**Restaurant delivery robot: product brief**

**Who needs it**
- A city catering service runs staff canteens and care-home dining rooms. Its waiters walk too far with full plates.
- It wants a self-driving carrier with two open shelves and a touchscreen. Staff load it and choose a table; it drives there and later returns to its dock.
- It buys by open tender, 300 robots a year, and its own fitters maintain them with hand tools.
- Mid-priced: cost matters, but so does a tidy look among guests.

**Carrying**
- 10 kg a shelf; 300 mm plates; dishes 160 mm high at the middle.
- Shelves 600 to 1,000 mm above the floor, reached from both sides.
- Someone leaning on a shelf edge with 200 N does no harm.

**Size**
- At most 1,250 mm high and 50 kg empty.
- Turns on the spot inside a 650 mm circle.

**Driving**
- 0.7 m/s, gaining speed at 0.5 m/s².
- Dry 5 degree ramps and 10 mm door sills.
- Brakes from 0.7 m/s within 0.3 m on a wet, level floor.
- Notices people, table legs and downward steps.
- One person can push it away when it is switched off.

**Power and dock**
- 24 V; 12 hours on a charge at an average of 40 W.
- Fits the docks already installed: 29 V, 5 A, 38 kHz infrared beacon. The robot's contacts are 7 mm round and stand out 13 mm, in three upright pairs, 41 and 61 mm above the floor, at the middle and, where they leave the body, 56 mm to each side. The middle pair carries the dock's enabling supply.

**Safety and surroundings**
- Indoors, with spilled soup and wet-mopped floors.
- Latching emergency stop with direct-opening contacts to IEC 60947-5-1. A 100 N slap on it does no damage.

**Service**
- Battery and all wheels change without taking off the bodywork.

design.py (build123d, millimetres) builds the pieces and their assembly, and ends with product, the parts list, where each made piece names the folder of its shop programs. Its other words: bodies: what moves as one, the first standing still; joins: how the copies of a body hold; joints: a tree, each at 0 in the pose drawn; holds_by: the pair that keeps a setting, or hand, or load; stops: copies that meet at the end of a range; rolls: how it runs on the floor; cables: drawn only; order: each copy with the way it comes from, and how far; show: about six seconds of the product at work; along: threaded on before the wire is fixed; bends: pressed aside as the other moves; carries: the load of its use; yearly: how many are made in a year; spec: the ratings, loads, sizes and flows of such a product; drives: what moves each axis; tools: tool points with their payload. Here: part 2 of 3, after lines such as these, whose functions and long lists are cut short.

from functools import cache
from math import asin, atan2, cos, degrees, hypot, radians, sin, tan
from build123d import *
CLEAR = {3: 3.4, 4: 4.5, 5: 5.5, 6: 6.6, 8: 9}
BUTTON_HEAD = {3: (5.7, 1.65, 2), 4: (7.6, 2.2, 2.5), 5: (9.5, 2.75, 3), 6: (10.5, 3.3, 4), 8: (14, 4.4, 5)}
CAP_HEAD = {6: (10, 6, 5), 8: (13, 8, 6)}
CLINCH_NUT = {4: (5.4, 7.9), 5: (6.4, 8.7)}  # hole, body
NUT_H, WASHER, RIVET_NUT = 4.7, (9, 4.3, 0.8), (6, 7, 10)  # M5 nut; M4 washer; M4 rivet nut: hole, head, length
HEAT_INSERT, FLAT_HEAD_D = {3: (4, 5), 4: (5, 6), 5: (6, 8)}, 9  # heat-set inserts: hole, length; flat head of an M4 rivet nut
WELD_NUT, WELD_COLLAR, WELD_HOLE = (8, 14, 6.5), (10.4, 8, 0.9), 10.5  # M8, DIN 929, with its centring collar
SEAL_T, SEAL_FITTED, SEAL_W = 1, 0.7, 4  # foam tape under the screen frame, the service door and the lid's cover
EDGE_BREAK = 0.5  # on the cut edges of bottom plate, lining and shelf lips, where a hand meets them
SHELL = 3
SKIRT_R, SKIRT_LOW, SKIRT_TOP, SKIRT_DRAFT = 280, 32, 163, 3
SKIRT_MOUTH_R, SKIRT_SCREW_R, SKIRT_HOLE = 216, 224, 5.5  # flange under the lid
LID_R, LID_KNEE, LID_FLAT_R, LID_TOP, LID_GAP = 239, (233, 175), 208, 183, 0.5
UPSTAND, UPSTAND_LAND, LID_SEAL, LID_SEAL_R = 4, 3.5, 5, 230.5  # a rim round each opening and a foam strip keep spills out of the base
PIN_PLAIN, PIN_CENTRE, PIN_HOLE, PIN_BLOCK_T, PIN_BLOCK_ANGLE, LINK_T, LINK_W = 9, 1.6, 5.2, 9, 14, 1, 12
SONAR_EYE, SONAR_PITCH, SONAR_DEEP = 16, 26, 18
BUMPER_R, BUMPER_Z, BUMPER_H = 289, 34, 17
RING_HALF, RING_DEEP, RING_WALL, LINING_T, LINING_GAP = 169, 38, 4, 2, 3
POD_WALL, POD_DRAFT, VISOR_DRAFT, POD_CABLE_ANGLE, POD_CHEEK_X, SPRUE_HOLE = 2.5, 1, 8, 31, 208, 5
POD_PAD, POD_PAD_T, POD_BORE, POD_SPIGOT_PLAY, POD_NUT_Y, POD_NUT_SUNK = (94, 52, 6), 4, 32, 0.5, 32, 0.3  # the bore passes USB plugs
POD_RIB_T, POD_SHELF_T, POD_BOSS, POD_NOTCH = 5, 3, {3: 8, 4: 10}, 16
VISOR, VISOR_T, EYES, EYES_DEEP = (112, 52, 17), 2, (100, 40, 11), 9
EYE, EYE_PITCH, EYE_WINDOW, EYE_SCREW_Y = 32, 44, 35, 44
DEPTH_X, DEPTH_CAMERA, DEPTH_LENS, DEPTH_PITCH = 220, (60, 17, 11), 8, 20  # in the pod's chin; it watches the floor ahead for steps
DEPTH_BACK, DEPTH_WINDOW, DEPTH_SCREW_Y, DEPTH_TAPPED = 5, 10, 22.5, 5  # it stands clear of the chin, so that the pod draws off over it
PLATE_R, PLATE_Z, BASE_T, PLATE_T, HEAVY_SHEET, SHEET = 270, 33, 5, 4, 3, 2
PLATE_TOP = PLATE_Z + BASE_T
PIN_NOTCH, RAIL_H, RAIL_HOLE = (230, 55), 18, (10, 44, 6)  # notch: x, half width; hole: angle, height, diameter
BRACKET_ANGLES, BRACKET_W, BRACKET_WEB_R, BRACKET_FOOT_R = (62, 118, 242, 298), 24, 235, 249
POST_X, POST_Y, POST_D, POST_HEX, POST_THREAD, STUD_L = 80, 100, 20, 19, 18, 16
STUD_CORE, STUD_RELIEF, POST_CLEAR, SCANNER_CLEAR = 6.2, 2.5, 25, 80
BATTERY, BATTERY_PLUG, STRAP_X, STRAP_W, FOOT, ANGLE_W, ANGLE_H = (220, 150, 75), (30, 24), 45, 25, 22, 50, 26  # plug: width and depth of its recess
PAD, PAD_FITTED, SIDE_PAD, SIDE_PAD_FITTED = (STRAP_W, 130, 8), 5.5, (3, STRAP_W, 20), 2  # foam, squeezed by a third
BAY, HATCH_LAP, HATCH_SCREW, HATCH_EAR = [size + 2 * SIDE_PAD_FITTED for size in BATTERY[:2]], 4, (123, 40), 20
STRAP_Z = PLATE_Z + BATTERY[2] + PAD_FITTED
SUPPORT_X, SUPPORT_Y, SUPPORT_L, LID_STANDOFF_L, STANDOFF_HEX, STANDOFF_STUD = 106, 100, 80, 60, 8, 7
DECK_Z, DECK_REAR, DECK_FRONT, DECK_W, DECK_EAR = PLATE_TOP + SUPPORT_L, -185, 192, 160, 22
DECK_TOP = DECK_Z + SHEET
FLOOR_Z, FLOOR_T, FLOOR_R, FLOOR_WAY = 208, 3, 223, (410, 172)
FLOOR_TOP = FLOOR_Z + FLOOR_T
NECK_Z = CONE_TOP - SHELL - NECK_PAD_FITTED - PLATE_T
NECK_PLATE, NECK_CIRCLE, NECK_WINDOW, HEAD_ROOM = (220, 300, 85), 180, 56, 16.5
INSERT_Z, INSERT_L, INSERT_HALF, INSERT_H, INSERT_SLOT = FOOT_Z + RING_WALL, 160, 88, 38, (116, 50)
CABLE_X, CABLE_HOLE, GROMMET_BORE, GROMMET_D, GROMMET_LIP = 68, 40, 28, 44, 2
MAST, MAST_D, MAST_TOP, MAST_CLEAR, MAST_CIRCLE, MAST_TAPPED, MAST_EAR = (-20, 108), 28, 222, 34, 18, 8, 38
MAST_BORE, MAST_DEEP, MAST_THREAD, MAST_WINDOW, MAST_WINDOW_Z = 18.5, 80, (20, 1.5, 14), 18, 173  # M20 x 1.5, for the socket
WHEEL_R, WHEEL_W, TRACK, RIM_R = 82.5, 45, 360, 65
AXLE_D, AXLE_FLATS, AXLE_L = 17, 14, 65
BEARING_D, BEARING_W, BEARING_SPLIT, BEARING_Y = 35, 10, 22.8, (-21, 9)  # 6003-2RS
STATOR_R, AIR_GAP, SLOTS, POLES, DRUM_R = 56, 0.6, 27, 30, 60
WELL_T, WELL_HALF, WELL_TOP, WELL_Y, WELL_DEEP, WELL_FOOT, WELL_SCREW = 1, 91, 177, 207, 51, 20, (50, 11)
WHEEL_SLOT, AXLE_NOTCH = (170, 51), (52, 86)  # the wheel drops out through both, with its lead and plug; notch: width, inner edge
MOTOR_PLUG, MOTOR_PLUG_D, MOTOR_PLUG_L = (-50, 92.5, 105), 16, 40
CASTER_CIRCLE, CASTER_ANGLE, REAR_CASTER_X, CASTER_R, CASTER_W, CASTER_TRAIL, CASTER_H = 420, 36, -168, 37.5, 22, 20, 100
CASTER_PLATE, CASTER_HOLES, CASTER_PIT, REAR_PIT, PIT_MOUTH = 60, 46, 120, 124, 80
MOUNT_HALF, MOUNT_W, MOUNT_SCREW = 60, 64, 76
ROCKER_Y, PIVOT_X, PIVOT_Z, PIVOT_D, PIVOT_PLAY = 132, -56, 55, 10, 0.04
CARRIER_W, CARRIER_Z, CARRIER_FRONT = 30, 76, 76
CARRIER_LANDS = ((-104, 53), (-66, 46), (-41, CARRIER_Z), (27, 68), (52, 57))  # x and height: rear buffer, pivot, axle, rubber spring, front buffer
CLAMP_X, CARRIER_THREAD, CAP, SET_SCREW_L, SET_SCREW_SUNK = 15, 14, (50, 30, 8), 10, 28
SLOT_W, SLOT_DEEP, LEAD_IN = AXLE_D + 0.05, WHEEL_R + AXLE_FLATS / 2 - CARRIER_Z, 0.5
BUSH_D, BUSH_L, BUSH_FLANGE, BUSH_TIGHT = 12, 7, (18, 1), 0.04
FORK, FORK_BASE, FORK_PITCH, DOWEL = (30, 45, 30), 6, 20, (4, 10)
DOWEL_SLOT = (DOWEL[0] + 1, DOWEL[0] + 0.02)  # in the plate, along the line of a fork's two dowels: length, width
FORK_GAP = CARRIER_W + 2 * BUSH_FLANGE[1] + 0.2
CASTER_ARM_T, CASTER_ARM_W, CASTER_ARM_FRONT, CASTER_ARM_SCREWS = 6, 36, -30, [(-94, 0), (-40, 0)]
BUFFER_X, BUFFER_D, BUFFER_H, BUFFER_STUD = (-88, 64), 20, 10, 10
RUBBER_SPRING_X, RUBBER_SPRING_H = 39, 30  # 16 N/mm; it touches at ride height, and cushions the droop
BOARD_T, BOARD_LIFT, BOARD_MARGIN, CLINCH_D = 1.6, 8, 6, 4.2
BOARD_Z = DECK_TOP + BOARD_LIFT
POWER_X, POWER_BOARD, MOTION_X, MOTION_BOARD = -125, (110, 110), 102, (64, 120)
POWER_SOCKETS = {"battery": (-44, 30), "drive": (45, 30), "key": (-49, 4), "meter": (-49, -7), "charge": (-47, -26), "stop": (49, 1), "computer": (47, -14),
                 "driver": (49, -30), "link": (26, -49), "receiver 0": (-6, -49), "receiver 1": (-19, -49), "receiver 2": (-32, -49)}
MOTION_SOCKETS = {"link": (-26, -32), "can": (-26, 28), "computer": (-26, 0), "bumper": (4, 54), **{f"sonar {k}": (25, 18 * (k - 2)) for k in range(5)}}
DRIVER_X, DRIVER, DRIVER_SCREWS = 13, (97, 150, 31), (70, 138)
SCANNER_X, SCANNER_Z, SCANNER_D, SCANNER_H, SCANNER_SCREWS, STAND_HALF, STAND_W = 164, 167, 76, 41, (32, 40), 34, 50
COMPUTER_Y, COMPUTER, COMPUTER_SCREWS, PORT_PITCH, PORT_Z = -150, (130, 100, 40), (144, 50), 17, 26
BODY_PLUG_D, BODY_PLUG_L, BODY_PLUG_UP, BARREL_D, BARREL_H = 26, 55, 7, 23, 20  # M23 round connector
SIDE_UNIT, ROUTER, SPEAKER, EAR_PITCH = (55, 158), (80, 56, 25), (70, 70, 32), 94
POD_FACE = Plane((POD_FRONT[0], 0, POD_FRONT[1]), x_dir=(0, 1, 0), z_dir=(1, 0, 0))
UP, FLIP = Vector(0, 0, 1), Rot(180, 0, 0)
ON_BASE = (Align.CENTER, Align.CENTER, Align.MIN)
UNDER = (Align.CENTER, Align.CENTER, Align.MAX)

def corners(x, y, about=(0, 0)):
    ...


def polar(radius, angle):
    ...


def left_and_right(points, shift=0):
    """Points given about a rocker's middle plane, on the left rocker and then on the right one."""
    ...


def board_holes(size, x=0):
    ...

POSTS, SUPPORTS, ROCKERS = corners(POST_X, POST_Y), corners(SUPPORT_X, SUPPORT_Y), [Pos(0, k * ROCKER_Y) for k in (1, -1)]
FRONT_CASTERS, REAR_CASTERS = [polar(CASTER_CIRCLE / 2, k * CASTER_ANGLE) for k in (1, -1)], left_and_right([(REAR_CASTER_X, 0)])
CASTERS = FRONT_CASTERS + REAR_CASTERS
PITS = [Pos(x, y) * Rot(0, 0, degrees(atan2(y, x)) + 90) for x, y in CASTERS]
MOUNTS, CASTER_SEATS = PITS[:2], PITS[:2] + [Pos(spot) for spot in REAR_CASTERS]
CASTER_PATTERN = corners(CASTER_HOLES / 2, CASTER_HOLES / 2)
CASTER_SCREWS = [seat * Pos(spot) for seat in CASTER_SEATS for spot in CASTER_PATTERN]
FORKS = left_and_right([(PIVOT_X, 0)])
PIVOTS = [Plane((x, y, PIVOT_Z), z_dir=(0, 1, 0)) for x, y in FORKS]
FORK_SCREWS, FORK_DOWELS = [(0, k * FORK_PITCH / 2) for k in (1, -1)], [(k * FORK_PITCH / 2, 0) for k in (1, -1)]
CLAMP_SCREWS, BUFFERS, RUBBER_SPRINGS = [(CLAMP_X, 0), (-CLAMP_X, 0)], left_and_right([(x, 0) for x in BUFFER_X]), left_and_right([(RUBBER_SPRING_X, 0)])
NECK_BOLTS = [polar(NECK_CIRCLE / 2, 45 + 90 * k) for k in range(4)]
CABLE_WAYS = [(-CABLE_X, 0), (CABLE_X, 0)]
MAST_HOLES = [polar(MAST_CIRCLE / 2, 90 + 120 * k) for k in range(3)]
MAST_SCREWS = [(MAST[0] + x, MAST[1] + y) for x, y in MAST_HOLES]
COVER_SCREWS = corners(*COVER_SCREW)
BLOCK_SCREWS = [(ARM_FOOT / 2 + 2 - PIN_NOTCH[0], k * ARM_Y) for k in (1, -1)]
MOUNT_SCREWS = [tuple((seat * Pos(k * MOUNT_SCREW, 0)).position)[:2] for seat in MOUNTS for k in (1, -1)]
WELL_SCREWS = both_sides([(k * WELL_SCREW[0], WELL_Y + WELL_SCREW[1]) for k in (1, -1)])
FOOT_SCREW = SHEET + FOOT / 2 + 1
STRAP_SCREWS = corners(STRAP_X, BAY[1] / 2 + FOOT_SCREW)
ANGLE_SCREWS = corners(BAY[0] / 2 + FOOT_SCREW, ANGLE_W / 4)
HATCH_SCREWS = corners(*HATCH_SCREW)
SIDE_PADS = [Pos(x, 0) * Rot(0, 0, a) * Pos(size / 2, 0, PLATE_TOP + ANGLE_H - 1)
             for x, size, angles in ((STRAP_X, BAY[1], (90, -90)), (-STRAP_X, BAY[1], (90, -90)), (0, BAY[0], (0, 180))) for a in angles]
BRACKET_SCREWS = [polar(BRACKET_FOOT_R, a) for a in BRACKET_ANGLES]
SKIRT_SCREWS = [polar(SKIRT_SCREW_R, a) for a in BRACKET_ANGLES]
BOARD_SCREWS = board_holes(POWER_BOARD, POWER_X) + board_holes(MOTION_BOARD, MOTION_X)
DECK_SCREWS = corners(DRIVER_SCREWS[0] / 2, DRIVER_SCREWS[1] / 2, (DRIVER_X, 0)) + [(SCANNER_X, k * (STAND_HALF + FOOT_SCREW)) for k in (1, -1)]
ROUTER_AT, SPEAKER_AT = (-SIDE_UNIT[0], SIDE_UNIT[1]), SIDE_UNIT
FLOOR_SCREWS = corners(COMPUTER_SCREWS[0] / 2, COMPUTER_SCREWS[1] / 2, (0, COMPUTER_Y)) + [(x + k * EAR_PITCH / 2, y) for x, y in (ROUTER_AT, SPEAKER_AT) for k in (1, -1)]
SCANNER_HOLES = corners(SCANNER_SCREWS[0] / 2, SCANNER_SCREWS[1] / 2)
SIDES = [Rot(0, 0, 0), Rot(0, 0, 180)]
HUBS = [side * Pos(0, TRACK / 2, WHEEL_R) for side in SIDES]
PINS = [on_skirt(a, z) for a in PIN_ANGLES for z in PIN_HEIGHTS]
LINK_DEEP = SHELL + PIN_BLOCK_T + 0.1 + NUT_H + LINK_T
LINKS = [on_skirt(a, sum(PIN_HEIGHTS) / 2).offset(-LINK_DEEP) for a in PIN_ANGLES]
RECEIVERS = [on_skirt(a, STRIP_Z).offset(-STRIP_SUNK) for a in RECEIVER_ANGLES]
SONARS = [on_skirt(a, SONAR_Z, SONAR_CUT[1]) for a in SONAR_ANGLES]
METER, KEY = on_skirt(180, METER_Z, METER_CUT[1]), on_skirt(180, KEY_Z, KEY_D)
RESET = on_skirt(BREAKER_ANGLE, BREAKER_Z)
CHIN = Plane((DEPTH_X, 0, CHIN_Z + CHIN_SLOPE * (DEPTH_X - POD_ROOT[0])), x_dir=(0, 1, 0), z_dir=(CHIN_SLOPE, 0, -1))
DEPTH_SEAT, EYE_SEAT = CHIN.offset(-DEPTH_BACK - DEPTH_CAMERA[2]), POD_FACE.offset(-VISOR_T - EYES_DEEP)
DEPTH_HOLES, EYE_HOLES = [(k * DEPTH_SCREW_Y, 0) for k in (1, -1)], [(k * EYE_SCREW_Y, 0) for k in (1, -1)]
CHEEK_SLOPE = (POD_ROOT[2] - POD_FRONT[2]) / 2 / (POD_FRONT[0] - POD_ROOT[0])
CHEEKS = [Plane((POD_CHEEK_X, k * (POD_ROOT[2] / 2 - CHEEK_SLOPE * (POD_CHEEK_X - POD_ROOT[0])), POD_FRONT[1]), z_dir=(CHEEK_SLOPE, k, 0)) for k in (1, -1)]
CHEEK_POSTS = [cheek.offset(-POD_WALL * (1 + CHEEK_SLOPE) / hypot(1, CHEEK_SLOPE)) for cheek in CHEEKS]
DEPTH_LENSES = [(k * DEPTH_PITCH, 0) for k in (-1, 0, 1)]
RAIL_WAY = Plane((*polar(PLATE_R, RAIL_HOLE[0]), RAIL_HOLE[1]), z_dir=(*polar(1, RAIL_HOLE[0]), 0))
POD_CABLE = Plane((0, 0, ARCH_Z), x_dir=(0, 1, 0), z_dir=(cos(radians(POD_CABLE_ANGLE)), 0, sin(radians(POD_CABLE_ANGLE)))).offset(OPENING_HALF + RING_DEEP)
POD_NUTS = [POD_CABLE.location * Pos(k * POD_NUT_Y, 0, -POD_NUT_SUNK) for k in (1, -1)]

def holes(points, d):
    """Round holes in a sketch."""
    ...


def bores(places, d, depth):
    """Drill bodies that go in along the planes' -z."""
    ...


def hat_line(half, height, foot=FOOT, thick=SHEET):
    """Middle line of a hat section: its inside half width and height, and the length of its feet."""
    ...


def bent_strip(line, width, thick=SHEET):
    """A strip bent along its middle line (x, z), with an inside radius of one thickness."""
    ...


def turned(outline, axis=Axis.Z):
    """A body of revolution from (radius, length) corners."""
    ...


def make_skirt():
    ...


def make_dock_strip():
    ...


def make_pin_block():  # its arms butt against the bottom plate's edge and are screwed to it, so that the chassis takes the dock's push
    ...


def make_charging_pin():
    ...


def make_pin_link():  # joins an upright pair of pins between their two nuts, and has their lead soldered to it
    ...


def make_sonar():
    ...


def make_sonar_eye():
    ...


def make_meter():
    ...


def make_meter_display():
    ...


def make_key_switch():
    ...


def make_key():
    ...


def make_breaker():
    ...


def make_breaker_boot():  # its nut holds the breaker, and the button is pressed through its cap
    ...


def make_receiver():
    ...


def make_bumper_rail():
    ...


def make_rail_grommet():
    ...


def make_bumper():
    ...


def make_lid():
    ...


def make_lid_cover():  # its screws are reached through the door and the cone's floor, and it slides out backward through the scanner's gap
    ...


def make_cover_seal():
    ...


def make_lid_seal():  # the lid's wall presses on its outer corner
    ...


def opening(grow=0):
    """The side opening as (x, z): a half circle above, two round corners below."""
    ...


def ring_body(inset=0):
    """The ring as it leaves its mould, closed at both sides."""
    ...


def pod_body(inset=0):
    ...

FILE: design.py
def pod_room():
    with BuildPart() as room:
        add(pod_body(POD_WALL))
        split(bisect_by=POD_FACE.offset(-VISOR_T - 2), keep=Keep.BOTTOM)
        fillet(room.edges().group_by(Axis.X)[-1], 1)
        with BuildSketch(POD_FACE.offset(-VISOR_T)):  # the eyes' windows
            with GridLocations(EYE_PITCH, 0, 2, 1):
                RectangleRounded(EYE_WINDOW, EYE_WINDOW, 2)
        extrude(amount=-POD_WALL, taper=-POD_DRAFT)
    return room.part


@cache
def pod_moulding():
    with BuildPart() as pod:
        add(pod_body())
        add(pod_room(), mode=Mode.SUBTRACT)
        add(ring_body(), mode=Mode.SUBTRACT)
        with BuildSketch(POD_FACE.offset(-VISOR_T)):
            RectangleRounded(VISOR[0] + 0.4, VISOR[1] + 0.4, VISOR[2] + 0.2)
        extrude(amount=VISOR_T + 1, taper=-VISOR_DRAFT, mode=Mode.SUBTRACT)
    return pod.part


def make_pod():  # a cover without wires: two screws hold it, and it draws off forward
    with BuildPart() as pod:
        add(pod_moulding())
        for places, d in (([CHIN * Pos(spot) for spot in DEPTH_LENSES], DEPTH_WINDOW), (CHEEKS, CLEAR[4]), ([POD_FACE], SPRUE_HOLE)):
            add(bores(places, d, 2 * POD_WALL), mode=Mode.SUBTRACT)
    return pod.part


def make_pod_mount():  # its spigot and two screws set it on the ring, bedded in sealant; it aims the depth camera and carries eye display and pod
    shelf, boss, spigot = DEPTH_CAMERA[1] / 2, POD_BOSS[3] / 2, (CABLE_HOLE - POD_SPIGOT_PLAY) / 2
    rib = [DEPTH_SEAT.from_local_coords((0, v, 0)) for v in (-3 * shelf, shelf)] + [EYE_SEAT.from_local_coords((0, v, 0)) for v in (-boss - 1, boss + 1)]
    rib += [POD_CABLE.from_local_coords((0, POD_PAD[1] / 2 - POD_PAD[2] - 1, depth)) for depth in (POD_PAD_T, -POD_PAD_T)]
    with BuildPart() as mount:
        with BuildSketch(POD_CABLE.offset(POD_PAD_T)):
            RectangleRounded(*POD_PAD)
        extrude(amount=-2 * POD_PAD_T)
        with BuildSketch(Plane.XZ.offset(EYE_SCREW_Y), Plane.XZ.offset(-EYE_SCREW_Y)):
            Polygon(*((p.X, p.Z) for p in rib), align=None)
        extrude(amount=POD_RIB_T / 2, both=True)
        with BuildSketch(DEPTH_SEAT):  # the camera's shelf, notched for its plug
            with Locations((0, -shelf)):
                Rectangle(2 * EYE_SCREW_Y, 4 * shelf)
            with Locations((0, POD_NOTCH / 2)):
                SlotCenterToCenter(POD_NOTCH, POD_NOTCH, rotation=90, mode=Mode.SUBTRACT)
            add(holes(DEPTH_HOLES, CLEAR[3]), mode=Mode.SUBTRACT)
        extrude(amount=-POD_SHELF_T)
        with Locations(*(EYE_SEAT * Pos(spot) for spot in EYE_HOLES)):
            Cylinder(boss, 3 * boss, align=UNDER)
            Cylinder(HEAT_INSERT[3][0] / 2, HEAT_INSERT[3][1] + 2, align=UNDER, mode=Mode.SUBTRACT)
        with Locations(*CHEEK_POSTS):
            Cylinder(POD_BOSS[4] / 2, (CHEEK_POSTS[0].origin.Y - EYE_SCREW_Y) * hypot(1, CHEEK_SLOPE), align=UNDER)
            Cylinder(HEAT_INSERT[4][0] / 2, HEAT_INSERT[4][1] + 3, align=UNDER, mode=Mode.SUBTRACT)
        add(ring_body(), mode=Mode.SUBTRACT)
        with Locations(POD_CABLE):
            add(turned([(0, 1), (spigot, 1), (spigot, -RING_WALL - 1), (spigot - 1, -RING_WALL - 2), (0, -RING_WALL - 2)]))
        add(bores([POD_CABLE], POD_BORE, 2 * POD_PAD_T), mode=Mode.SUBTRACT)
        add(bores(POD_NUTS, CLEAR[4], 2 * POD_PAD_T), mode=Mode.SUBTRACT)
    return mount.part


def make_depth_camera():
    with BuildPart() as camera:
        with BuildSketch():
            RectangleRounded(*DEPTH_CAMERA[:2], 3)
        extrude(amount=DEPTH_CAMERA[2])
        with Locations(*at(DEPTH_LENSES, DEPTH_CAMERA[2])):
            Cylinder(DEPTH_LENS / 2, 1, align=ON_BASE)
        add(bores(at(DEPTH_HOLES, 0), 3, DEPTH_TAPPED), mode=Mode.SUBTRACT)
    return camera.part


def make_visor():
    with BuildPart() as visor:
        with BuildSketch():
            RectangleRounded(*VISOR)
        extrude(amount=VISOR_T)
    return visor.part


def make_eye_display():
    with BuildPart() as display:
        with BuildSketch():
            RectangleRounded(*EYES)
            add(holes(EYE_HOLES, CLEAR[3]), mode=Mode.SUBTRACT)
        extrude(amount=2)
        with GridLocations(EYE_PITCH, 0, 2, 1):
            Box(EYE, EYE, EYES_DEEP - 1, align=ON_BASE)
    return display.part


# Chassis

PLATE_TAPPED = {4: WELL_SCREWS, 5: STRAP_SCREWS + ANGLE_SCREWS + BRACKET_SCREWS + MOUNT_SCREWS + HATCH_SCREWS + SUPPORTS, 6: BUFFERS + RUBBER_SPRINGS}
# A fork's front dowel places it in a reamed hole, and its rear one sets the wheel's toe in a slot, which takes up the error in their distance
DOWEL_HOLES, DOWEL_SLOTS = (left_and_right([spot], PIVOT_X) for spot in FORK_DOWELS)
DECK_SEATS, FLOOR_SEATS = {CLINCH_NUT[4][0]: DECK_SCREWS, CLINCH_D: BOARD_SCREWS}, {CLINCH_NUT[4][0]: FLOOR_SCREWS}


def bottom_outline():
    with BuildSketch() as outline:
        Circle(PLATE_R)
        corner = Vector(-PIN_NOTCH[0], PIN_NOTCH[1])
        flare = corner + Vector(polar(CASTER_PIT, 180 - CASTER_ANGLE))
        Polygon(corner, flare, (flare.X, -flare.Y), (corner.X, -corner.Y), align=None, mode=Mode.SUBTRACT)  # well clear of the charging pins' tails
        with Locations(*PITS):
            Rectangle(PIT_MOUTH, CASTER_PIT, align=(Align.CENTER, Align.MAX), mode=Mode.SUBTRACT)
        with Locations((0, TRACK / 2), (0, -TRACK / 2)):
            RectangleRounded(*WHEEL_SLOT, 5, mode=Mode.SUBTRACT)
        with GridLocations(0, TRACK / 2 + AXLE_NOTCH[1], 1, 2):
            RectangleRounded(AXLE_NOTCH[0], TRACK / 2 - AXLE_NOTCH[1], 4, mode=Mode.SUBTRACT)
        RectangleRounded(*BAY, 4, mode=Mode.SUBTRACT)
        for points, d in ((FRONT_CASTERS, CASTER_PIT), (REAR_CASTERS, REAR_PIT), (POSTS, CLEAR[8]), (BLOCK_SCREWS, CLEAR[5]), (left_and_right(FORK_SCREWS, PIVOT_X), CLEAR[6])):
            add(holes(points, d), mode=Mode.SUBTRACT)
    return outline.sketch


def plate(outline, thick, *drilled):
    """A laser-cut plate with its drilled holes, by diameter."""
    with BuildPart() as cut:
        with BuildSketch():
            add(outline)
            for table in drilled:
                for d, points in table.items():
                    add(holes(points, d), mode=Mode.SUBTRACT)
        extrude(amount=thick)
    return cut.part


def open_edges(face):
    """The bottom plate's outline and its three large openings: both wheel slots and the battery's bay."""
    return [face.outer_wire(), *face.inner_wires().sort_by(SortBy.LENGTH)[-3:]]


def make_bottom_plate():
    with BuildPart() as bottom:
        add(plate(bottom_outline(), BASE_T, PLATE_TAPPED, {DOWEL[0]: DOWEL_HOLES}))
        with BuildSketch():
            with Locations(*DOWEL_SLOTS):
                SlotOverall(*DOWEL_SLOT)
        extrude(amount=BASE_T, mode=Mode.SUBTRACT)
        chamfer([edge for face in bottom.faces().filter_by(Plane.XY) for wire in open_edges(face) for edge in wire.edges()], EDGE_BREAK)
    return bottom.part


def make_battery_hatch():  # carries the battery, which comes out downward
    with BuildSketch() as outline:
        RectangleRounded(BAY[0] + 2 * HATCH_LAP, BAY[1] + 2 * HATCH_LAP, 6)
        with GridLocations(0, 2 * HATCH_SCREW[1], 1, 2):
            SlotCenterToCenter(2 * HATCH_SCREW[0], HATCH_EAR)
        fillet([v for v in outline.vertices() if abs(abs(v.X) - BAY[0] / 2 - HATCH_LAP) < 0.1 and abs(v.Y) <= HATCH_SCREW[1] + HATCH_EAR / 2 + 0.1], 3)
    return plate(outline.sketch, HEAVY_SHEET, {CLEAR[5]: HATCH_SCREWS})


def deck_outline():
    with BuildSketch() as outline:
        with Locations(((DECK_FRONT + DECK_REAR) / 2, 0)):
            Rectangle(DECK_FRONT - DECK_REAR, DECK_W)
        with Locations((SUPPORT_X, 0), (-SUPPORT_X, 0)):
            Rectangle(DECK_EAR, 2 * SUPPORT_Y + DECK_EAR)
        with Locations((MAST[0], 0)):
            Rectangle(MAST_EAR, MAST[1] + MAST_EAR / 2, align=(Align.CENTER, Align.MIN))
        fillet(outline.vertices(), 5)
        add(holes(SUPPORTS, CLEAR[5]), mode=Mode.SUBTRACT)
        add(holes(MAST_SCREWS, CLEAR[3]), mode=Mode.SUBTRACT)
    return outline.sketch


def make_deck():
    return plate(deck_outline(), SHEET, DECK_SEATS)


def floor_outline():
    with BuildSketch() as outline:
        Circle(FLOOR_R)
        add(holes(POSTS, CLEAR[8]), mode=Mode.SUBTRACT)
        add(holes([MAST], MAST_CLEAR), mode=Mode.SUBTRACT)
        SlotOverall(*FLOOR_WAY, mode=Mode.SUBTRACT)  # lets air in, and a hand down to the deck
        with Locations(SPEAKER_AT):  # grille
            with GridLocations(10, 0, 5, 1):
                SlotOverall(44, 5, rotation=90, mode=Mode.SUBTRACT)
    return outline.sketch


def make_cone_floor():
    return plate(floor_outline(), FLOOR_T, FLOOR_SEATS)


def make_neck_plate():
    with BuildSketch() as outline:
        RectangleRounded(*NECK_PLATE)
        SlotOverall(NECK_PLATE[1] - 70, 60, rotation=90, mode=Mode.SUBTRACT)
    return plate(outline.sketch, PLATE_T, {CLEAR[8]: POSTS + NECK_BOLTS, CABLE_HOLE: CABLE_WAYS})


INSERT_LINE = [(k * (INSERT_HALF - PLATE_T / 2), z) for k, z in ((-1, INSERT_H), (-1, PLATE_T / 2), (1, PLATE_T / 2), (1, INSERT_H))]


def insert_windows():
    with BuildSketch() as windows:
        SlotOverall(*INSERT_SLOT)
        with GridLocations(0, 2 * CABLE_X + CABLE_HOLE, 1, 2):
            SlotCenterToCenter(CABLE_HOLE, GROMMET_D, rotation=90)
    return windows.sketch


def make_foot_insert():  # the lining stands in its two saddles, which take the shelves' load straight to the neck bolts
    with BuildPart() as insert:
        add(bent_strip(INSERT_LINE, INSERT_L, PLATE_T))
        with BuildSketch(Plane.YZ):
            with Locations((0, -INSERT_Z)):
                add(opening(LINING_T))
        extrude(amount=INSERT_HALF, both=True, mode=Mode.SUBTRACT)
        extrude(insert_windows(), amount=PLATE_T, mode=Mode.SUBTRACT)
        with Locations(*NECK_BOLTS):
            Hole(WELD_HOLE / 2)
    return insert.part


LOWER_POST_L, UPPER_POST_L = FLOOR_Z - PLATE_TOP, NECK_Z - FLOOR_TOP


def blind_hole(d, depth, run_out=4):
    """A tapped hole going down from z = 0, with the drill's run-out under its thread."""
    core = {3: 2.5, 5: 4.2, 6: 5, 8: 6.8, MAST_THREAD[0]: MAST_BORE}[d] / 2
    return turned([(0, 0), (d / 2, 0), (d / 2, -depth), (core, -depth), (core, -depth - run_out), (0, -depth - run_out - core * tan(radians(31)))])


def make_lower_post():
    with BuildPart() as post:
        with BuildSketch():
            RegularPolygon(POST_HEX / 2, 6, major_radius=False)
        extrude(amount=LOWER_POST_L)
        with Locations((0, 0, LOWER_POST_L)):
            add(turned([(0, 0), (STUD_CORE / 2, 0), (STUD_CORE / 2, STUD_RELIEF), (4, STUD_RELIEF), (4, STUD_L - 1), (3, STUD_L), (0, STUD_L)]))  # M8, with its relief
        with Locations(FLIP):
            add(blind_hole(8, POST_THREAD), mode=Mode.SUBTRACT)
    return post.part


def make_upper_post():
    with BuildPart() as post:
        Cylinder(POST_D / 2, UPPER_POST_L, align=ON_BASE)
        chamfer(post.edges().filter_by(GeomType.CIRCLE), 0.5)
        with Locations(FLIP, (0, 0, UPPER_POST_L)):
            add(blind_hole(8, POST_THREAD), mode=Mode.SUBTRACT)
    return post.part


def make_cable_mast():  # brings the base's four leads up through lid and cone floor, dry, to the socket on its top
    high, (thread_d, _, thread_l) = MAST_TOP - DECK_TOP, MAST_THREAD
    with BuildPart() as mast:
        Cylinder(MAST_D / 2, high, align=ON_BASE)
        chamfer(mast.edges().filter_by(GeomType.CIRCLE), 0.5)
        with Locations((0, 0, high)):
            add(blind_hole(thread_d, thread_l, MAST_DEEP - thread_l), mode=Mode.SUBTRACT)
        with Locations(*at(MAST_HOLES, 0, FLIP)):
            add(blind_hole(3, MAST_TAPPED), mode=Mode.SUBTRACT)
        with BuildSketch(Plane.XZ):
            add(holes([(0, MAST_WINDOW_Z - DECK_TOP)], MAST_WINDOW))
        extrude(amount=MAST_D, mode=Mode.SUBTRACT)
    return mast.part


BRACKET_H = SKIRT_TOP - SHELL - PLATE_TOP
BRACKET_LINE = [(SKIRT_MOUTH_R - BRACKET_WEB_R, BRACKET_H - HEAVY_SHEET / 2), (0, BRACKET_H - HEAVY_SHEET / 2), (0, HEAVY_SHEET / 2), (FOOT + 1, HEAVY_SHEET / 2)]
STRAP_LINE = hat_line(BAY[1] / 2, STRAP_Z - PLATE_TOP)
ANGLE_LINE = [(SHEET / 2, ANGLE_H), (SHEET / 2, SHEET / 2), (SHEET + FOOT, SHEET / 2)]
MOUNT_LINE = hat_line(MOUNT_HALF, CASTER_H - PLATE_TOP, thick=HEAVY_SHEET)
STAND_LINE = hat_line(STAND_HALF, SCANNER_Z - SHEET - DECK_TOP)


def make_skirt_bracket():
    with BuildPart() as bracket:
        add(bent_strip(BRACKET_LINE, BRACKET_W, HEAVY_SHEET))
        with Locations((BRACKET_FOOT_R - BRACKET_WEB_R, 0)):
            Hole(CLEAR[5] / 2)
        with Locations((SKIRT_SCREW_R - BRACKET_WEB_R, 0)):
            Hole(CLINCH_NUT[4][0] / 2)
    return bracket.part


def make_battery_strap():
    with BuildPart() as strap:
        add(bent_strip(STRAP_LINE, STRAP_W))
        with GridLocations(BAY[1] + 2 * FOOT_SCREW, 0, 2, 1):
            Hole(CLEAR[5] / 2)
    return strap.part


def make_battery_angle():
    with BuildPart() as angle:
        add(bent_strip(ANGLE_LINE, ANGLE_W))
        with Locations((FOOT_SCREW, ANGLE_W / 4), (FOOT_SCREW, -ANGLE_W / 4)):
            Hole(CLEAR[5] / 2)
    return angle.part


def make_caster_mount():
    with BuildPart() as mount:
        add(bent_strip(MOUNT_LINE, MOUNT_W, HEAVY_SHEET))
        with GridLocations(2 * MOUNT_SCREW, 0, 2, 1):
            Hole(CLEAR[5] / 2)
        with GridLocations(CASTER_HOLES, CASTER_HOLES, 2, 2):
            Hole(CLINCH_NUT[5][0] / 2)
    return mount.part


def make_scanner_stand():
    with BuildPart() as stand:
        add(bent_strip(STAND_LINE, STAND_W))
        with GridLocations(2 * (STAND_HALF + FOOT_SCREW), 0, 2, 1):
            Hole(CLEAR[4] / 2)
        with GridLocations(*reversed(SCANNER_SCREWS), 2, 2):
            Hole(CLEAR[3] / 2)
    return stand.part


def well_cheek():
    """Corners of the wheel well's side, from the front foot over the top: half an octagon."""
    high, cut = WELL_TOP - PLATE_TOP, round(WELL_HALF * (1 - tan(radians(22.5))))
    return [Vector(p) for p in ((WELL_HALF, 0), (WELL_HALF, high - cut), (WELL_HALF - cut, high), (cut - WELL_HALF, high), (-WELL_HALF, high - cut), (-WELL_HALF, 0))]


WELL_RELIEF = 3


def make_wheel_well():
    """A shallow pan on edge, its outer face at z = 0: five flanges reach over the tyre, the foot turns away from it."""
    cheek, bend = well_cheek(), 2 * WELL_T
    with BuildPart() as well:
        with BuildSketch():
            Polygon(*cheek, align=None)
            offset(amount=-bend, kind=Kind.INTERSECTION)
        extrude(amount=WELL_T)
        for a, b in zip(cheek, cheek[1:]):
            line = [(-bend - 1, WELL_T / 2), (-WELL_T / 2, WELL_T / 2), (-WELL_T / 2, WELL_DEEP)]
            with Locations(Plane((a + b) / 2, x_dir=(b - a).cross(UP), z_dir=UP)):
                add(bent_strip(line, (b - a).length - 2 * WELL_RELIEF, WELL_T))
        with Locations(Plane((0, 0, 0), x_dir=(0, -1, 0), z_dir=UP)):
            add(bent_strip([(-bend - 1, WELL_T / 2), (-WELL_T / 2, WELL_T / 2), (-WELL_T / 2, -WELL_FOOT)], 2 * (WELL_HALF - 2 * WELL_RELIEF), WELL_T))
        with BuildSketch(Plane.XZ):
            add(holes([(k * WELL_SCREW[0], -WELL_SCREW[1]) for k in (1, -1)], CLEAR[4]))
        extrude(amount=bend, both=True, mode=Mode.SUBTRACT)
    return well.part


# Rocker, about the floor under its axle

def make_wheel_carrier():
    ends = [x for x, _ in CARRIER_LANDS[1:]] + [CARRIER_FRONT]
    underside = [(x, z) for (start, z), end in zip(CARRIER_LANDS, ends) for x in (start, end)]
    with BuildPart() as carrier:
        with BuildSketch(Plane.XZ):
            Polygon(*underside, (CARRIER_FRONT, CASTER_H), (CARRIER_LANDS[0][0], CASTER_H), align=None)
            with Locations((PIVOT_X, PIVOT_Z)):
                Circle(PIVOT_D / 2, mode=Mode.SUBTRACT)
        extrude(amount=CARRIER_W / 2, both=True)
        chamfer(carrier.edges().filter_by(GeomType.CIRCLE).group_by(Axis.Y)[-1], LEAD_IN)
        with Locations((0, 0, CARRIER_Z)):
            Box(SLOT_W, CARRIER_W, SLOT_DEEP, align=ON_BASE, mode=Mode.SUBTRACT)
        chamfer(carrier.edges(Select.LAST).filter_by(Axis.Y).group_by(Axis.Z)[0], LEAD_IN)
        with Locations(*at(CLAMP_SCREWS, CARRIER_Z, FLIP), *at(CASTER_ARM_SCREWS, CASTER_H)):
            add(blind_hole(6, CARRIER_THREAD), mode=Mode.SUBTRACT)
        with Locations((PIVOT_X, 0, CASTER_H)):  # M5, for the set screw that holds the pin
            CounterBoreHole(2.5, CLEAR[6] / 2, SET_SCREW_SUNK, CASTER_H - PIVOT_Z)
    return carrier.part


def make_axle_cap():  # bears on the axle's flat, half a millimetre clear of the carrier
    with BuildSketch() as outline:
        RectangleRounded(*CAP[:2], 4)
    return plate(outline.sketch, CAP[2], {CLEAR[6]: CLAMP_SCREWS})


CASTER_ARM_TAPPED = {5: [(REAR_CASTER_X + x, y) for x, y in CASTER_PATTERN]}


def caster_arm_outline():
    pad, stem = MOUNT_W / 2, CASTER_ARM_W / 2
    half = [(CASTER_ARM_FRONT, stem), (CASTER_ARM_SCREWS[0][0], stem), (REAR_CASTER_X + pad, pad), (REAR_CASTER_X - pad, pad)]
    with BuildSketch() as outline:
        Polygon(*half, *((x, -y) for x, y in reversed(half)), align=None)
        fillet(outline.vertices(), 6)
        add(holes(CASTER_ARM_SCREWS, CLEAR[6]), mode=Mode.SUBTRACT)
    return outline.sketch


def make_caster_arm():
    return plate(caster_arm_outline(), CASTER_ARM_T, CASTER_ARM_TAPPED)

def make_pivot_fork():
    with BuildPart() as fork:
        Box(*FORK, align=ON_BASE)
        with Locations((0, 0, FORK_BASE)):
            Box(FORK[0], FORK_GAP, FORK[2], align=ON_BASE, mode=Mode.SUBTRACT)
        chamfer(fork.edges(Select.LAST).filter_by(Axis.X).group_by(Axis.Z)[-1], LEAD_IN)
        with Locations(Plane.XZ * Pos(0, PIVOT_Z - PLATE_TOP)):
            Hole(BUSH_D / 2)
        for points, d in ((FORK_SCREWS, 6), (FORK_DOWELS, DOWEL[0])):
            with Locations(*points):
                Hole(d / 2)
    return fork.part


def make_bush():  # its bore is E7, and its flange takes the side thrust
    bore, r, (flange, thick) = (PIVOT_D + PIVOT_PLAY) / 2, (BUSH_D + BUSH_TIGHT) / 2, BUSH_FLANGE
    return turned([(bore, -thick), (flange / 2, -thick), (flange / 2, 0), (r, 0), (r, BUSH_L - thick - LEAD_IN), (r - 0.3, BUSH_L - thick), (bore, BUSH_L - thick)])


def make_tube(outside, bore, length):
    with BuildPart() as tube:
        Cylinder(outside / 2, length, align=ON_BASE)
        Hole(bore / 2)
    return tube.part


def make_buffer(height):
    with BuildPart() as buffer:
        Cylinder(BUFFER_D / 2, height, align=ON_BASE)
        fillet(buffer.edges().sort_by(Axis.Z)[-1], 1)
        Cylinder(3, BUFFER_STUD, align=UNDER)  # M6
    return buffer.part


# Hub servo, about its axis y, which points outward

def hub_ring(inner, outer, start, end):
    return turned([(inner, start), (outer, start), (outer, end), (inner, end)], Axis.Y)


def make_hub_axle():
    r, collar, near, far = AXLE_D / 2, 11, BEARING_Y[0] + BEARING_W, BEARING_Y[1]
    with BuildPart() as axle:
        add(turned([(4, -AXLE_L), (r - 0.5, -AXLE_L), (r, 0.5 - AXLE_L), (r, near), (collar, near), (collar, far), (r, far), (r, far + BEARING_W), (0, far + BEARING_W), (0, -3), (4, -3)], Axis.Y))
        shoulder = ROCKER_Y + CARRIER_W / 2 - TRACK / 2
        with Locations((0, shoulder, AXLE_FLATS / 2 + 2), (0, shoulder, -AXLE_FLATS / 2 - 2)):
            Box(AXLE_D, AXLE_L, 4, align=(Align.CENTER, Align.MAX, Align.CENTER), mode=Mode.SUBTRACT)
    return axle.part


def make_hub_stator():
    half = [(11, 8), (16, 8), (16, 2), (40, 2), (40, 10), (44, 10), (45, 14), (53, 14), (54, 10), (STATOR_R, 10)]
    with BuildPart() as stator:
        add(turned(half + [(r, -y) for r, y in reversed(half)], Axis.Y))
        with BuildSketch(Plane.XZ):
            with PolarLocations(STATOR_R - 5, SLOTS):
                Rectangle(12, 2)
        extrude(amount=15, both=True, mode=Mode.SUBTRACT)
    return stator.part


def make_hub_encoder():
    with BuildPart() as encoder:
        add(hub_ring(24, 38, -9, -7.4))
        add(hub_ring(26, 30, -7.4, -2))
        with Locations((31, -9.75, 0)):
            Box(6, 1.5, 6)
    return encoder.part


def make_hub_magnets():
    with BuildPart() as magnets:
        add(hub_ring(STATOR_R + AIR_GAP, DRUM_R, -11, 11))
        with BuildSketch(Plane.XZ):
            with PolarLocations(STATOR_R + AIR_GAP, POLES):
                Rectangle(4.5, 1.5)
        extrude(amount=15, both=True, mode=Mode.SUBTRACT)
    return magnets.part


def make_hub_drum():
    side, seat, far = WHEEL_W / 2, BEARING_D / 2, BEARING_Y[1] + BEARING_W
    with BuildPart() as drum:
        add(turned([(0, side), (RIM_R, side), (RIM_R, 4 - side), (DRUM_R, 4 - side), (DRUM_R, side - 3), (seat + 4.5, side - 3), (seat + 4.5, BEARING_Y[1]), (seat, BEARING_Y[1]),
                    (seat, far), (13, far), (13, far + 1), (0, far + 1)], Axis.Y))
    return drum.part


def make_hub_cover():
    side, seat, near = WHEEL_W / 2, BEARING_D / 2, BEARING_Y[0]
    with BuildPart() as cover:
        add(turned([(13, -side), (RIM_R, -side), (RIM_R, 4 - side), (seat + 4.5, 4 - side), (seat + 4.5, near + BEARING_W), (seat, near + BEARING_W), (seat, near), (13, near)], Axis.Y))
        add(hub_ring(28, 34, 4 - side, -11.3))  # the encoder's pole ring
        with BuildSketch(Plane.XZ.offset(side)):  # screw heads
            with PolarLocations(RIM_R - 4, 6):
                Circle(3)
        extrude(amount=1.5)
    return cover.part


def make_tyre():
    with BuildPart() as tyre:
        add(hub_ring(RIM_R, WHEEL_R, -WHEEL_W / 2, WHEEL_W / 2))
        fillet(tyre.edges().filter_by(GeomType.CIRCLE).group_by(SortBy.RADIUS)[-1], 9)
        for y in (-8, 6):
            add(hub_ring(WHEEL_R - 2, WHEEL_R + 1, y, y + 2), mode=Mode.SUBTRACT)
    return tyre.part


# Caster, about its swivel at the floor

def make_caster_plate():
    with BuildPart() as top:
        with BuildSketch(Plane.XY.offset(CASTER_H)):
            RectangleRounded(CASTER_PLATE, CASTER_PLATE, 5)
            add(holes(CASTER_PATTERN, CLEAR[5]), mode=Mode.SUBTRACT)
        extrude(amount=-2)
        with Locations((0, 0, CASTER_H)):  # ball race and king pin
            add(turned([(0, -2), (20, -2), (20, -6), (5, -6), (5, -10.1), (9, -10.1), (9, -12), (0, -12)]))
    return top.part


def make_caster_fork():
    crown = CASTER_H - 6
    with BuildPart() as fork:
        with Locations((0, 0, crown)):
            add(turned([(5.05, 0), (21, 0), (21, -7), (18, -7), (18, -4), (5.05, -4)]))
        with BuildSketch(Plane.XZ.offset(CASTER_W / 2 + 1), Plane.XZ.offset(-CASTER_W / 2 - 3)):
            Polygon((15, crown - 1), (-15, crown - 1), (-CASTER_TRAIL - 8, CASTER_R), (-CASTER_TRAIL + 7, CASTER_R - 4), (15, crown - 9), align=None)
            with Locations((-CASTER_TRAIL, CASTER_R)):
                Circle(8.2)
        extrude(amount=2)
        with Locations((-CASTER_TRAIL, 0, CASTER_R)):
            Cylinder(3, CASTER_W + 8, rotation=(90, 0, 0))
    return fork.part


def make_caster_wheel():
    with BuildPart() as wheel:
        add(hub_ring(3.05, CASTER_R, -CASTER_W / 2, CASTER_W / 2))
        fillet(wheel.edges().filter_by(GeomType.CIRCLE).group_by(SortBy.RADIUS)[-1], 4)
        add(hub_ring(3.05, 7, -CASTER_W / 2 - 0.8, CASTER_W / 2 + 0.8))
    return wheel.part


# Electrics

def make_board(size):
    with BuildSketch() as outline:
        RectangleRounded(*size, 3)
    return plate(outline.sketch, BOARD_T, {3.2: board_holes(size)})


def make_power_board():
    return make_board(POWER_BOARD)


def make_motion_board():
    return make_board(MOTION_BOARD)


def make_battery_pad():
    with BuildPart() as pad:
        Box(*PAD, align=UNDER)
    return pad.part


def make_side_pad():
    with BuildPart() as pad:
        Box(*SIDE_PAD, align=(Align.MAX, Align.CENTER, Align.MAX))
    return pad.part


def make_battery():
    with BuildPart() as battery:
        Box(*BATTERY, align=ON_BASE)
        fillet(battery.edges(), 4)
        width, deep = BATTERY_PLUG
        with Locations((-BATTERY[0] / 2, POWER_SOCKETS["battery"][1], BATTERY[2])):  # the XT60 socket lies in a recess, so that its plug passes the bay
            Box(2 * width, width, deep, align=UNDER, mode=Mode.SUBTRACT)
            with Locations((width, 0, -deep / 2)):
                Box(16, 16, 8)
    return battery.part


def finned_case(size, flange, screws, fins):
    """A bought case on a mounting flange, with cooling fins along x."""
    with BuildPart() as case:
        with BuildSketch():
            RectangleRounded(*flange, 4)
            add(holes(screws, CLEAR[4]), mode=Mode.SUBTRACT)
        extrude(amount=2)
        with BuildSketch():
            RectangleRounded(*size[:2], 3)
        extrude(amount=size[2])
        if fins:
            with Locations((0, 0, size[2])):
                with GridLocations(0, 9, 1, fins):
                    Box(size[0], 5, 6, align=UNDER, mode=Mode.SUBTRACT)
    return case.part


DRIVER_CASE, DRIVER_SOCKET_H, DRIVER_PLUG = (DRIVER[0] - 24, DRIVER[1] - 30, DRIVER[2]), 18, (70, 15)


def make_driver():
    with BuildPart() as driver:
        add(finned_case(DRIVER_CASE, DRIVER[:2], corners(DRIVER_SCREWS[0] / 2, DRIVER_SCREWS[1] / 2), 12))
        with Locations((6 - DRIVER[0] / 2, POWER_SOCKETS["drive"][1]), (6 - DRIVER[0] / 2, POWER_SOCKETS["driver"][1]), (DRIVER[0] / 2 - 6, MOTION_SOCKETS["can"][1])):  # supply, control and CAN sockets
            Box(12, 20, DRIVER_SOCKET_H, align=ON_BASE)
        with Locations((0, 0, DRIVER_PLUG[1])):  # motor sockets
            Box(36, 2 * DRIVER_PLUG[0], 13)
    return driver.part


def make_motor_plug():  # drawn as the mated pair
    r = MOTOR_PLUG_D / 2
    return turned([(0, 0), (4, 0), (r - 2, 8), (r - 2, 14), (r, 14), (r, MOTOR_PLUG_L - 14), (r - 2, MOTOR_PLUG_L - 14), (r - 2, MOTOR_PLUG_L - 8), (4, MOTOR_PLUG_L), (0, MOTOR_PLUG_L)])


def make_body_socket():
    with BuildPart() as socket:
        with BuildSketch():
            RegularPolygon(12, 6, major_radius=False)
        extrude(amount=5)
        Cylinder(BARREL_D / 2, BARREL_H, align=ON_BASE)
        Cylinder(MAST_THREAD[0] / 2, 10, align=UNDER)
    return socket.part


def make_body_plug():
    r, deep = BODY_PLUG_D / 2, BARREL_H - BODY_PLUG_UP
    return turned([(BARREL_D / 2, 0), (r, 0), (r, 20), (r - 1, 21), (r - 1, BODY_PLUG_L - 12), (r - 3, BODY_PLUG_L - 10), (r - 3, BODY_PLUG_L), (0, BODY_PLUG_L), (0, deep), (BARREL_D / 2, deep)])


def make_scanner():
    r = SCANNER_D / 2
    with BuildPart() as scanner:
        add(turned([(0, 0), (r, 0), (r, 19), (r - 3, 21), (r - 3, SCANNER_H - 3), (r - 6, SCANNER_H), (0, SCANNER_H)]))
        add(bores([Pos(p) for p in SCANNER_HOLES], 3, 6), mode=Mode.SUBTRACT)
    return scanner.part


def make_computer():  # its sockets face sideways
    with BuildPart() as computer:
        add(finned_case(COMPUTER, (COMPUTER_SCREWS[0] + 12, COMPUTER_SCREWS[1] + 16), corners(COMPUTER_SCREWS[0] / 2, COMPUTER_SCREWS[1] / 2), 10))
        with Locations((0, COMPUTER[1] / 2, PORT_Z)):
            with GridLocations(PORT_PITCH, 0, 7, 1):
                Box(15, 6, 9)
    return computer.part


def make_router():
    return finned_case(ROUTER, (EAR_PITCH + 12, 24), [(EAR_PITCH / 2, 0), (-EAR_PITCH / 2, 0)], 0)


def make_speaker():
    with BuildPart() as speaker:
        add(finned_case(SPEAKER, (EAR_PITCH + 12, 24), [(EAR_PITCH / 2, 0), (-EAR_PITCH / 2, 0)], 0))
        Cone(30, 9, 10, align=ON_BASE, mode=Mode.SUBTRACT)
    return speaker.part


def make_grommet(sheet):
    bore, groove, lip = GROMMET_BORE / 2, CABLE_HOLE / 2, GROMMET_D / 2
    return turned([(bore, -GROMMET_LIP), (lip, -GROMMET_LIP), (lip, 0), (groove, 0), (groove, sheet), (lip, sheet), (lip, sheet + GROMMET_LIP), (bore, sheet + GROMMET_LIP)])


# Standard parts

@cache
def make_screw(d, length, cap=False):
    across, high, key = (CAP_HEAD if cap else BUTTON_HEAD)[d]
    with BuildPart() as screw:
        if cap:
            Cylinder(across / 2, high, align=ON_BASE)
            chamfer(screw.edges().sort_by(Axis.Z)[-1], d / 10)
        else:
            add(turned([(0, 0), (across / 2, 0), (across / 2, 0.15 * high), (0.45 * across, 0.4 * high), (0.2 * across + 0.2, high), (0, high)]))
        Cylinder(d / 2, length, align=UNDER)
        chamfer(screw.edges().sort_by(Axis.Z)[0], d / 10)
        with BuildSketch(Plane.XY.offset(high)):
            RegularPolygon(key / 2, 6, major_radius=False)
        extrude(amount=-0.55 * high, mode=Mode.SUBTRACT)
    return screw.part


def make_nut(d, flats, high):
    with BuildPart() as nut:
        with BuildSketch():
            RegularPolygon(flats / 2, 6, major_radius=False)
            Circle(d / 2, mode=Mode.SUBTRACT)
        extrude(amount=high)
    return nut.part


def make_clinch_nut(d):
    hole, body = CLINCH_NUT[d]
    return turned([(d / 2, -0.9), (hole / 2, -0.9), (hole / 2, 0), (body / 2, 0), (body / 2, 2), (d / 2, 2)])


def make_rivet_nut():  # drawn without the bulge that setting it raises behind the sheet
    hole, head, length = RIVET_NUT
    return turned([(2.4, 0), (head / 2, 0), (hole / 2, (hole - head) / 2), (hole / 2, -length), (2, -length), (2, -4), (2.4, -4)])


def make_door_nut():  # door and cover seat on its flat head; drawn without its bulge
    hole, _, length = RIVET_NUT
    return turned([(2.4, SEAL_FITTED), (FLAT_HEAD_D / 2, SEAL_FITTED), (FLAT_HEAD_D / 2, 0), (hole / 2, 0), (hole / 2, -length), (2, -length), (2, -4), (2.4, -4)])


def make_heat_insert(d):
    outside, length = HEAT_INSERT[d]
    return turned([(d / 2, 0), (outside / 2, 0), (outside / 2, -length), (d / 2, -length)])


def make_dowel(d, length):
    with BuildPart() as dowel:
        Cylinder(d / 2, length, align=ON_BASE)
        chamfer(dowel.edges().filter_by(GeomType.CIRCLE), d / 10)
    return dowel.part


def make_set_screw(d, length):
    with BuildPart() as screw:
        Cylinder(d / 2, length, align=UNDER)
        chamfer(screw.edges().sort_by(Axis.Z)[0], 0.12 * d)
        with BuildSketch():
            RegularPolygon(d / 4, 6, major_radius=False)
        extrude(amount=-0.8 * d, mode=Mode.SUBTRACT)
    return screw.part


def make_weld_nut():
    with BuildPart() as nut:
        add(make_nut(*WELD_NUT))
        with Locations(FLIP):
            add(make_tube(*WELD_COLLAR))
    return nut.part


def make_hex_standoff(length):  # M5, male below and female above
    with BuildPart() as standoff:
        with BuildSketch():
            RegularPolygon(STANDOFF_HEX / 2, 6, major_radius=False)
        extrude(amount=length)
        Cylinder(2.5, STANDOFF_STUD, align=UNDER)
        with Locations((0, 0, length)):
            Hole(2.5, 10)
    return standoff.part


def at(points, z, turn=Rot()):
    return [Pos(x, y, z) * turn for x, y in points]


def put(places, piece):
    return [(place.location if isinstance(place, Plane) else place) * piece for place in places]


def behind(plane, depth):
    """For a nut or screw head that bears on the back of a curved wall."""
    return plane.offset(-depth - 0.1).location * FLIP


if __name__ == "__main__":
    QUARTER = Rot(0, 0, 90)
    COVER_Z = LID_TOP + UPSTAND + SEAL_FITTED
    CAP_Z = WHEEL_R - AXLE_FLATS / 2 - CAP[2]
    BEARINGS = [hub * Pos(0, y, 0) for hub in HUBS for y in BEARING_Y]
    assembly = Compound(children=[
        Pos(0, 0, PLATE_Z) * make_bottom_plate(),  # Bottom plate-1
        Pos(0, 0, BUMPER_Z) * make_bumper_rail(),  # Bumper rail-1
        RAIL_WAY.location * make_rail_grommet(),  # Rail grommet-1
        Pos(0, 0, BUMPER_Z) * make_bumper(),  # Bumper-1
        *put([seat * Pos(0, 0, PLATE_TOP) for seat in MOUNTS], make_caster_mount()),  # Caster mount
        *put([spot * Pos(0, 0, CASTER_H + HEAVY_SHEET) for spot in CASTER_SCREWS[:8]], make_clinch_nut(5)),  # Caster nut
        *put(CASTER_SEATS, make_caster_plate()),  # Caster plate
        *put(at(CASTERS, 0), make_caster_fork()),  # Caster fork
        *put(at([(x - CASTER_TRAIL, y) for x, y in CASTERS], CASTER_R), make_caster_wheel()),  # Caster wheel
        *put([spot * Pos(0, 0, CASTER_H - 2) * FLIP for spot in CASTER_SCREWS], make_screw(5, 8)),  # Caster screw
        *put(at(MOUNT_SCREWS, PLATE_TOP + HEAVY_SHEET), make_screw(5, 8)),  # Mount screw
        *put(at(FORKS, PLATE_TOP), make_pivot_fork()),  # Pivot fork
        *put(at(left_and_right(FORK_DOWELS, PIVOT_X), PLATE_TOP - DOWEL[1] / 2), make_dowel(*DOWEL)),  # Fork dowel
        *put(at(left_and_right(FORK_SCREWS, PIVOT_X), PLATE_Z, FLIP), make_screw(6, 10)),  # Fork screw
        *put([pivot.location * turn * Pos(0, 0, FORK_GAP / 2) for pivot in PIVOTS for turn in (Rot(), FLIP)], make_bush()),  # Bush
        *put([pivot.offset(-FORK[1] / 2) for pivot in PIVOTS], make_dowel(PIVOT_D, FORK[1])),  # Pivot pin
        *put(at(FORKS, PIVOT_Z + PIVOT_D / 2 + SET_SCREW_L), make_set_screw(5, SET_SCREW_L)),  # Set screw
        *put(ROCKERS, make_wheel_carrier()),  # Wheel carrier
        *put([rocker * Pos(0, 0, CASTER_H) for rocker in ROCKERS], make_caster_arm()),  # Caster arm
        *put(at(left_and_right(CASTER_ARM_SCREWS), CASTER_H + CASTER_ARM_T), make_screw(6, 16)),  # Arm screw
        *put(at(BUFFERS, PLATE_TOP), make_buffer(BUFFER_H)),  # Buffer
        *put(at(RUBBER_SPRINGS, PLATE_TOP), make_buffer(RUBBER_SPRING_H)),  # Rubber spring
        *put([rocker * Pos(0, 0, CAP_Z) for rocker in ROCKERS], make_axle_cap()),  # Axle cap
        *put(at(left_and_right(CLAMP_SCREWS), CAP_Z, FLIP), make_screw(6, 20, cap=True)),  # Cap screw
        *put(HUBS, make_hub_axle()),  # Hub axle
        *put(HUBS, make_hub_stator()),  # Hub stator
        *put(HUBS, make_hub_encoder()),  # Hub encoder
        *put(BEARINGS, hub_ring(AXLE_D / 2, BEARING_SPLIT / 2, 0, BEARING_W)),  # Hub bearing inner ring
        *put(BEARINGS, hub_ring(BEARING_SPLIT / 2 + 0.04, BEARING_D / 2, 0, BEARING_W)),  # Hub bearing outer ring
        *put(HUBS, make_hub_magnets()),  # Hub magnets
        *put(HUBS, make_hub_drum()),  # Hub drum
        *put(HUBS, make_hub_cover()),  # Hub cover
        *put(HUBS, make_tyre()),  # Tyre
        *put([Pos(MOTOR_PLUG[0], k * MOTOR_PLUG[1], MOTOR_PLUG[2]) for k in (1, -1)], make_motor_plug()),  # Motor plug
        *put([side * Pos(0, WELL_Y, PLATE_TOP) * Rot(90, 0, 0) for side in SIDES], make_wheel_well()),  # Wheel well
        *put(at(WELL_SCREWS, PLATE_TOP + WELL_T), make_screw(4, 6)),  # Well screw
        Pos(0, 0, PLATE_Z) * make_battery(),  # Battery-1
        Pos(0, 0, PLATE_Z - HEAVY_SHEET) * make_battery_hatch(),  # Battery hatch-1
        *put(at(HATCH_SCREWS, PLATE_Z - HEAVY_SHEET, FLIP), make_screw(5, 8)),  # Hatch screw
        *put(at([(STRAP_X, 0), (-STRAP_X, 0)], STRAP_Z), make_battery_pad()),  # Battery pad
        *put(SIDE_PADS, make_side_pad()),  # Side pad
        *put(at([(STRAP_X, 0), (-STRAP_X, 0)], PLATE_TOP, QUARTER), make_battery_strap()),  # Battery strap
        *put([side * Pos(BAY[0] / 2, 0, PLATE_TOP) for side in SIDES], make_battery_angle()),  # Battery angle
        *put([Rot(0, 0, a) * Pos(BRACKET_WEB_R, 0, PLATE_TOP) for a in BRACKET_ANGLES], make_skirt_bracket()),  # Skirt bracket
        *put(at(SKIRT_SCREWS, SKIRT_TOP - SHELL - HEAVY_SHEET, FLIP), make_clinch_nut(4)),  # Bracket nut
        *put(at(STRAP_SCREWS + ANGLE_SCREWS, PLATE_TOP + SHEET) + at(BRACKET_SCREWS, PLATE_TOP + HEAVY_SHEET), make_screw(5, 8)),  # Chassis screw
        *put(at(SUPPORTS, PLATE_TOP), make_hex_standoff(SUPPORT_L)),  # Deck support
        Pos(0, 0, DECK_Z) * make_deck(),  # Deck-1
        *put(at(DECK_SCREWS, DECK_Z, FLIP), make_clinch_nut(4)),  # Deck nut
        *put(at(SUPPORTS, DECK_TOP), make_hex_standoff(LID_STANDOFF_L)),  # Lid standoff
        *put(at(BOARD_SCREWS, DECK_Z), make_tube(CLINCH_D, 3, SHEET + BOARD_LIFT)),  # Board standoff
        Pos(POWER_X, 0, BOARD_Z) * make_power_board(),  # Power board-1
        Pos(MOTION_X, 0, BOARD_Z) * make_motion_board(),  # Motion board-1
        *put(at(BOARD_SCREWS, BOARD_Z + BOARD_T), make_screw(3, 6)),  # Board screw
        Pos(DRIVER_X, 0, DECK_TOP) * make_driver(),  # Motor driver-1
        Pos(SCANNER_X, 0, DECK_TOP) * QUARTER * make_scanner_stand(),  # Scanner stand-1
        Pos(SCANNER_X, 0, SCANNER_Z) * make_scanner(),  # Laser scanner-1
        *put(at([(SCANNER_X + x, y) for x, y in SCANNER_HOLES], SCANNER_Z - SHEET, FLIP), make_screw(3, 6)),  # Scanner screw
        *put(at(DECK_SCREWS, DECK_TOP + SHEET), make_screw(4, 6)),  # Deck screw
        Pos(*MAST, DECK_TOP) * make_cable_mast(),  # Cable mast-1
        *put(at(MAST_SCREWS, DECK_Z, FLIP), make_screw(3, 8)),  # Mast screw
        Pos(*MAST, MAST_TOP) * make_body_socket(),  # Body socket-1
        Pos(*MAST, MAST_TOP + BODY_PLUG_UP) * make_body_plug(),  # Body plug-1
        Location() * make_skirt(),  # Skirt-1
        Location() * make_dock_strip(),  # Dock strip-1
        *put(RECEIVERS, make_receiver()),  # Docking receiver
        Location() * make_pin_block(),  # Pin block-1
        *put(at(BLOCK_SCREWS, PLATE_TOP, FLIP), make_heat_insert(5)),  # Block insert
        *put(at(BLOCK_SCREWS, PLATE_Z, FLIP), make_screw(5, 12)),  # Block screw
        *put(PINS, make_charging_pin()),  # Charging pin
        *put(LINKS, make_pin_link()),  # Pin link
        *put([behind(pin, SHELL + PIN_BLOCK_T) for pin in PINS], make_nut(5, 8, NUT_H)),  # Pin nut
        *put([pin.offset(-LINK_DEEP).location * FLIP for pin in PINS], make_nut(5, 8, NUT_H)),  # Link nut
        METER.location * make_meter(),  # Battery meter-1
        METER.location * make_meter_display(),  # Meter display-1
        KEY.location * make_key_switch(),  # Key switch-1
        KEY.location * make_key(),  # Key-1
        RESET.location * make_breaker(),  # Breaker-1
        RESET.location * make_breaker_boot(),  # Breaker boot-1
        *put(SONARS, make_sonar()),  # Sonar
        *put([sonar.location * Pos(k * SONAR_PITCH / 2, 0, 1) for sonar in SONARS for k in (1, -1)], make_sonar_eye()),  # Sonar eye
        *put(at(SKIRT_SCREWS, SKIRT_TOP), make_tube(*WASHER)),  # Skirt washer
        *put(at(SKIRT_SCREWS, SKIRT_TOP + WASHER[2]), make_screw(4, 10)),  # Skirt screw
        Pos(0, 0, SKIRT_TOP) * make_lid_seal(),  # Lid seal-1
        Location() * make_lid(),  # Lid-1
        *put(at(SUPPORTS, LID_TOP), make_screw(5, 10)),  # Lid screw
        *put(at(COVER_SCREWS, LID_TOP + UPSTAND), make_door_nut()),  # Cover nut
        Pos(0, 0, LID_TOP + UPSTAND) * make_cover_seal(),  # Cover seal-1
        Pos(0, 0, COVER_Z) * make_lid_cover(),  # Lid cover-1
        *put(at(COVER_SCREWS, COVER_Z + SHEET), make_screw(4, 12)),  # Cover screw
        *put(at(POSTS, PLATE_TOP), make_lower_post()),  # Lower post
        *put(at(POSTS, FLOOR_TOP), make_upper_post()),  # Upper post
        *put(at(POSTS, NECK_Z + PLATE_T) + at(POSTS, PLATE_Z, FLIP), make_screw(8, 20)),  # Post screw
        Pos(0, 0, FLOOR_Z) * make_cone_floor(),  # Cone floor-1
        *put(at(FLOOR_SCREWS, FLOOR_Z, FLIP), make_clinch_nut(4)),  # Floor nut
        Pos(0, COMPUTER_Y, FLOOR_TOP) * make_computer(),  # Computer-1
        Pos(*ROUTER_AT, FLOOR_TOP) * make_router(),  # Router-1
        Pos(*SPEAKER_AT, FLOOR_TOP) * make_speaker(),  # Speaker-1
        *put(at(FLOOR_SCREWS, FLOOR_TOP + SHEET), make_screw(4, 8)),  # Floor screw
        Pos(0, 0, NECK_Z) * make_neck_plate(),  # Neck plate-1
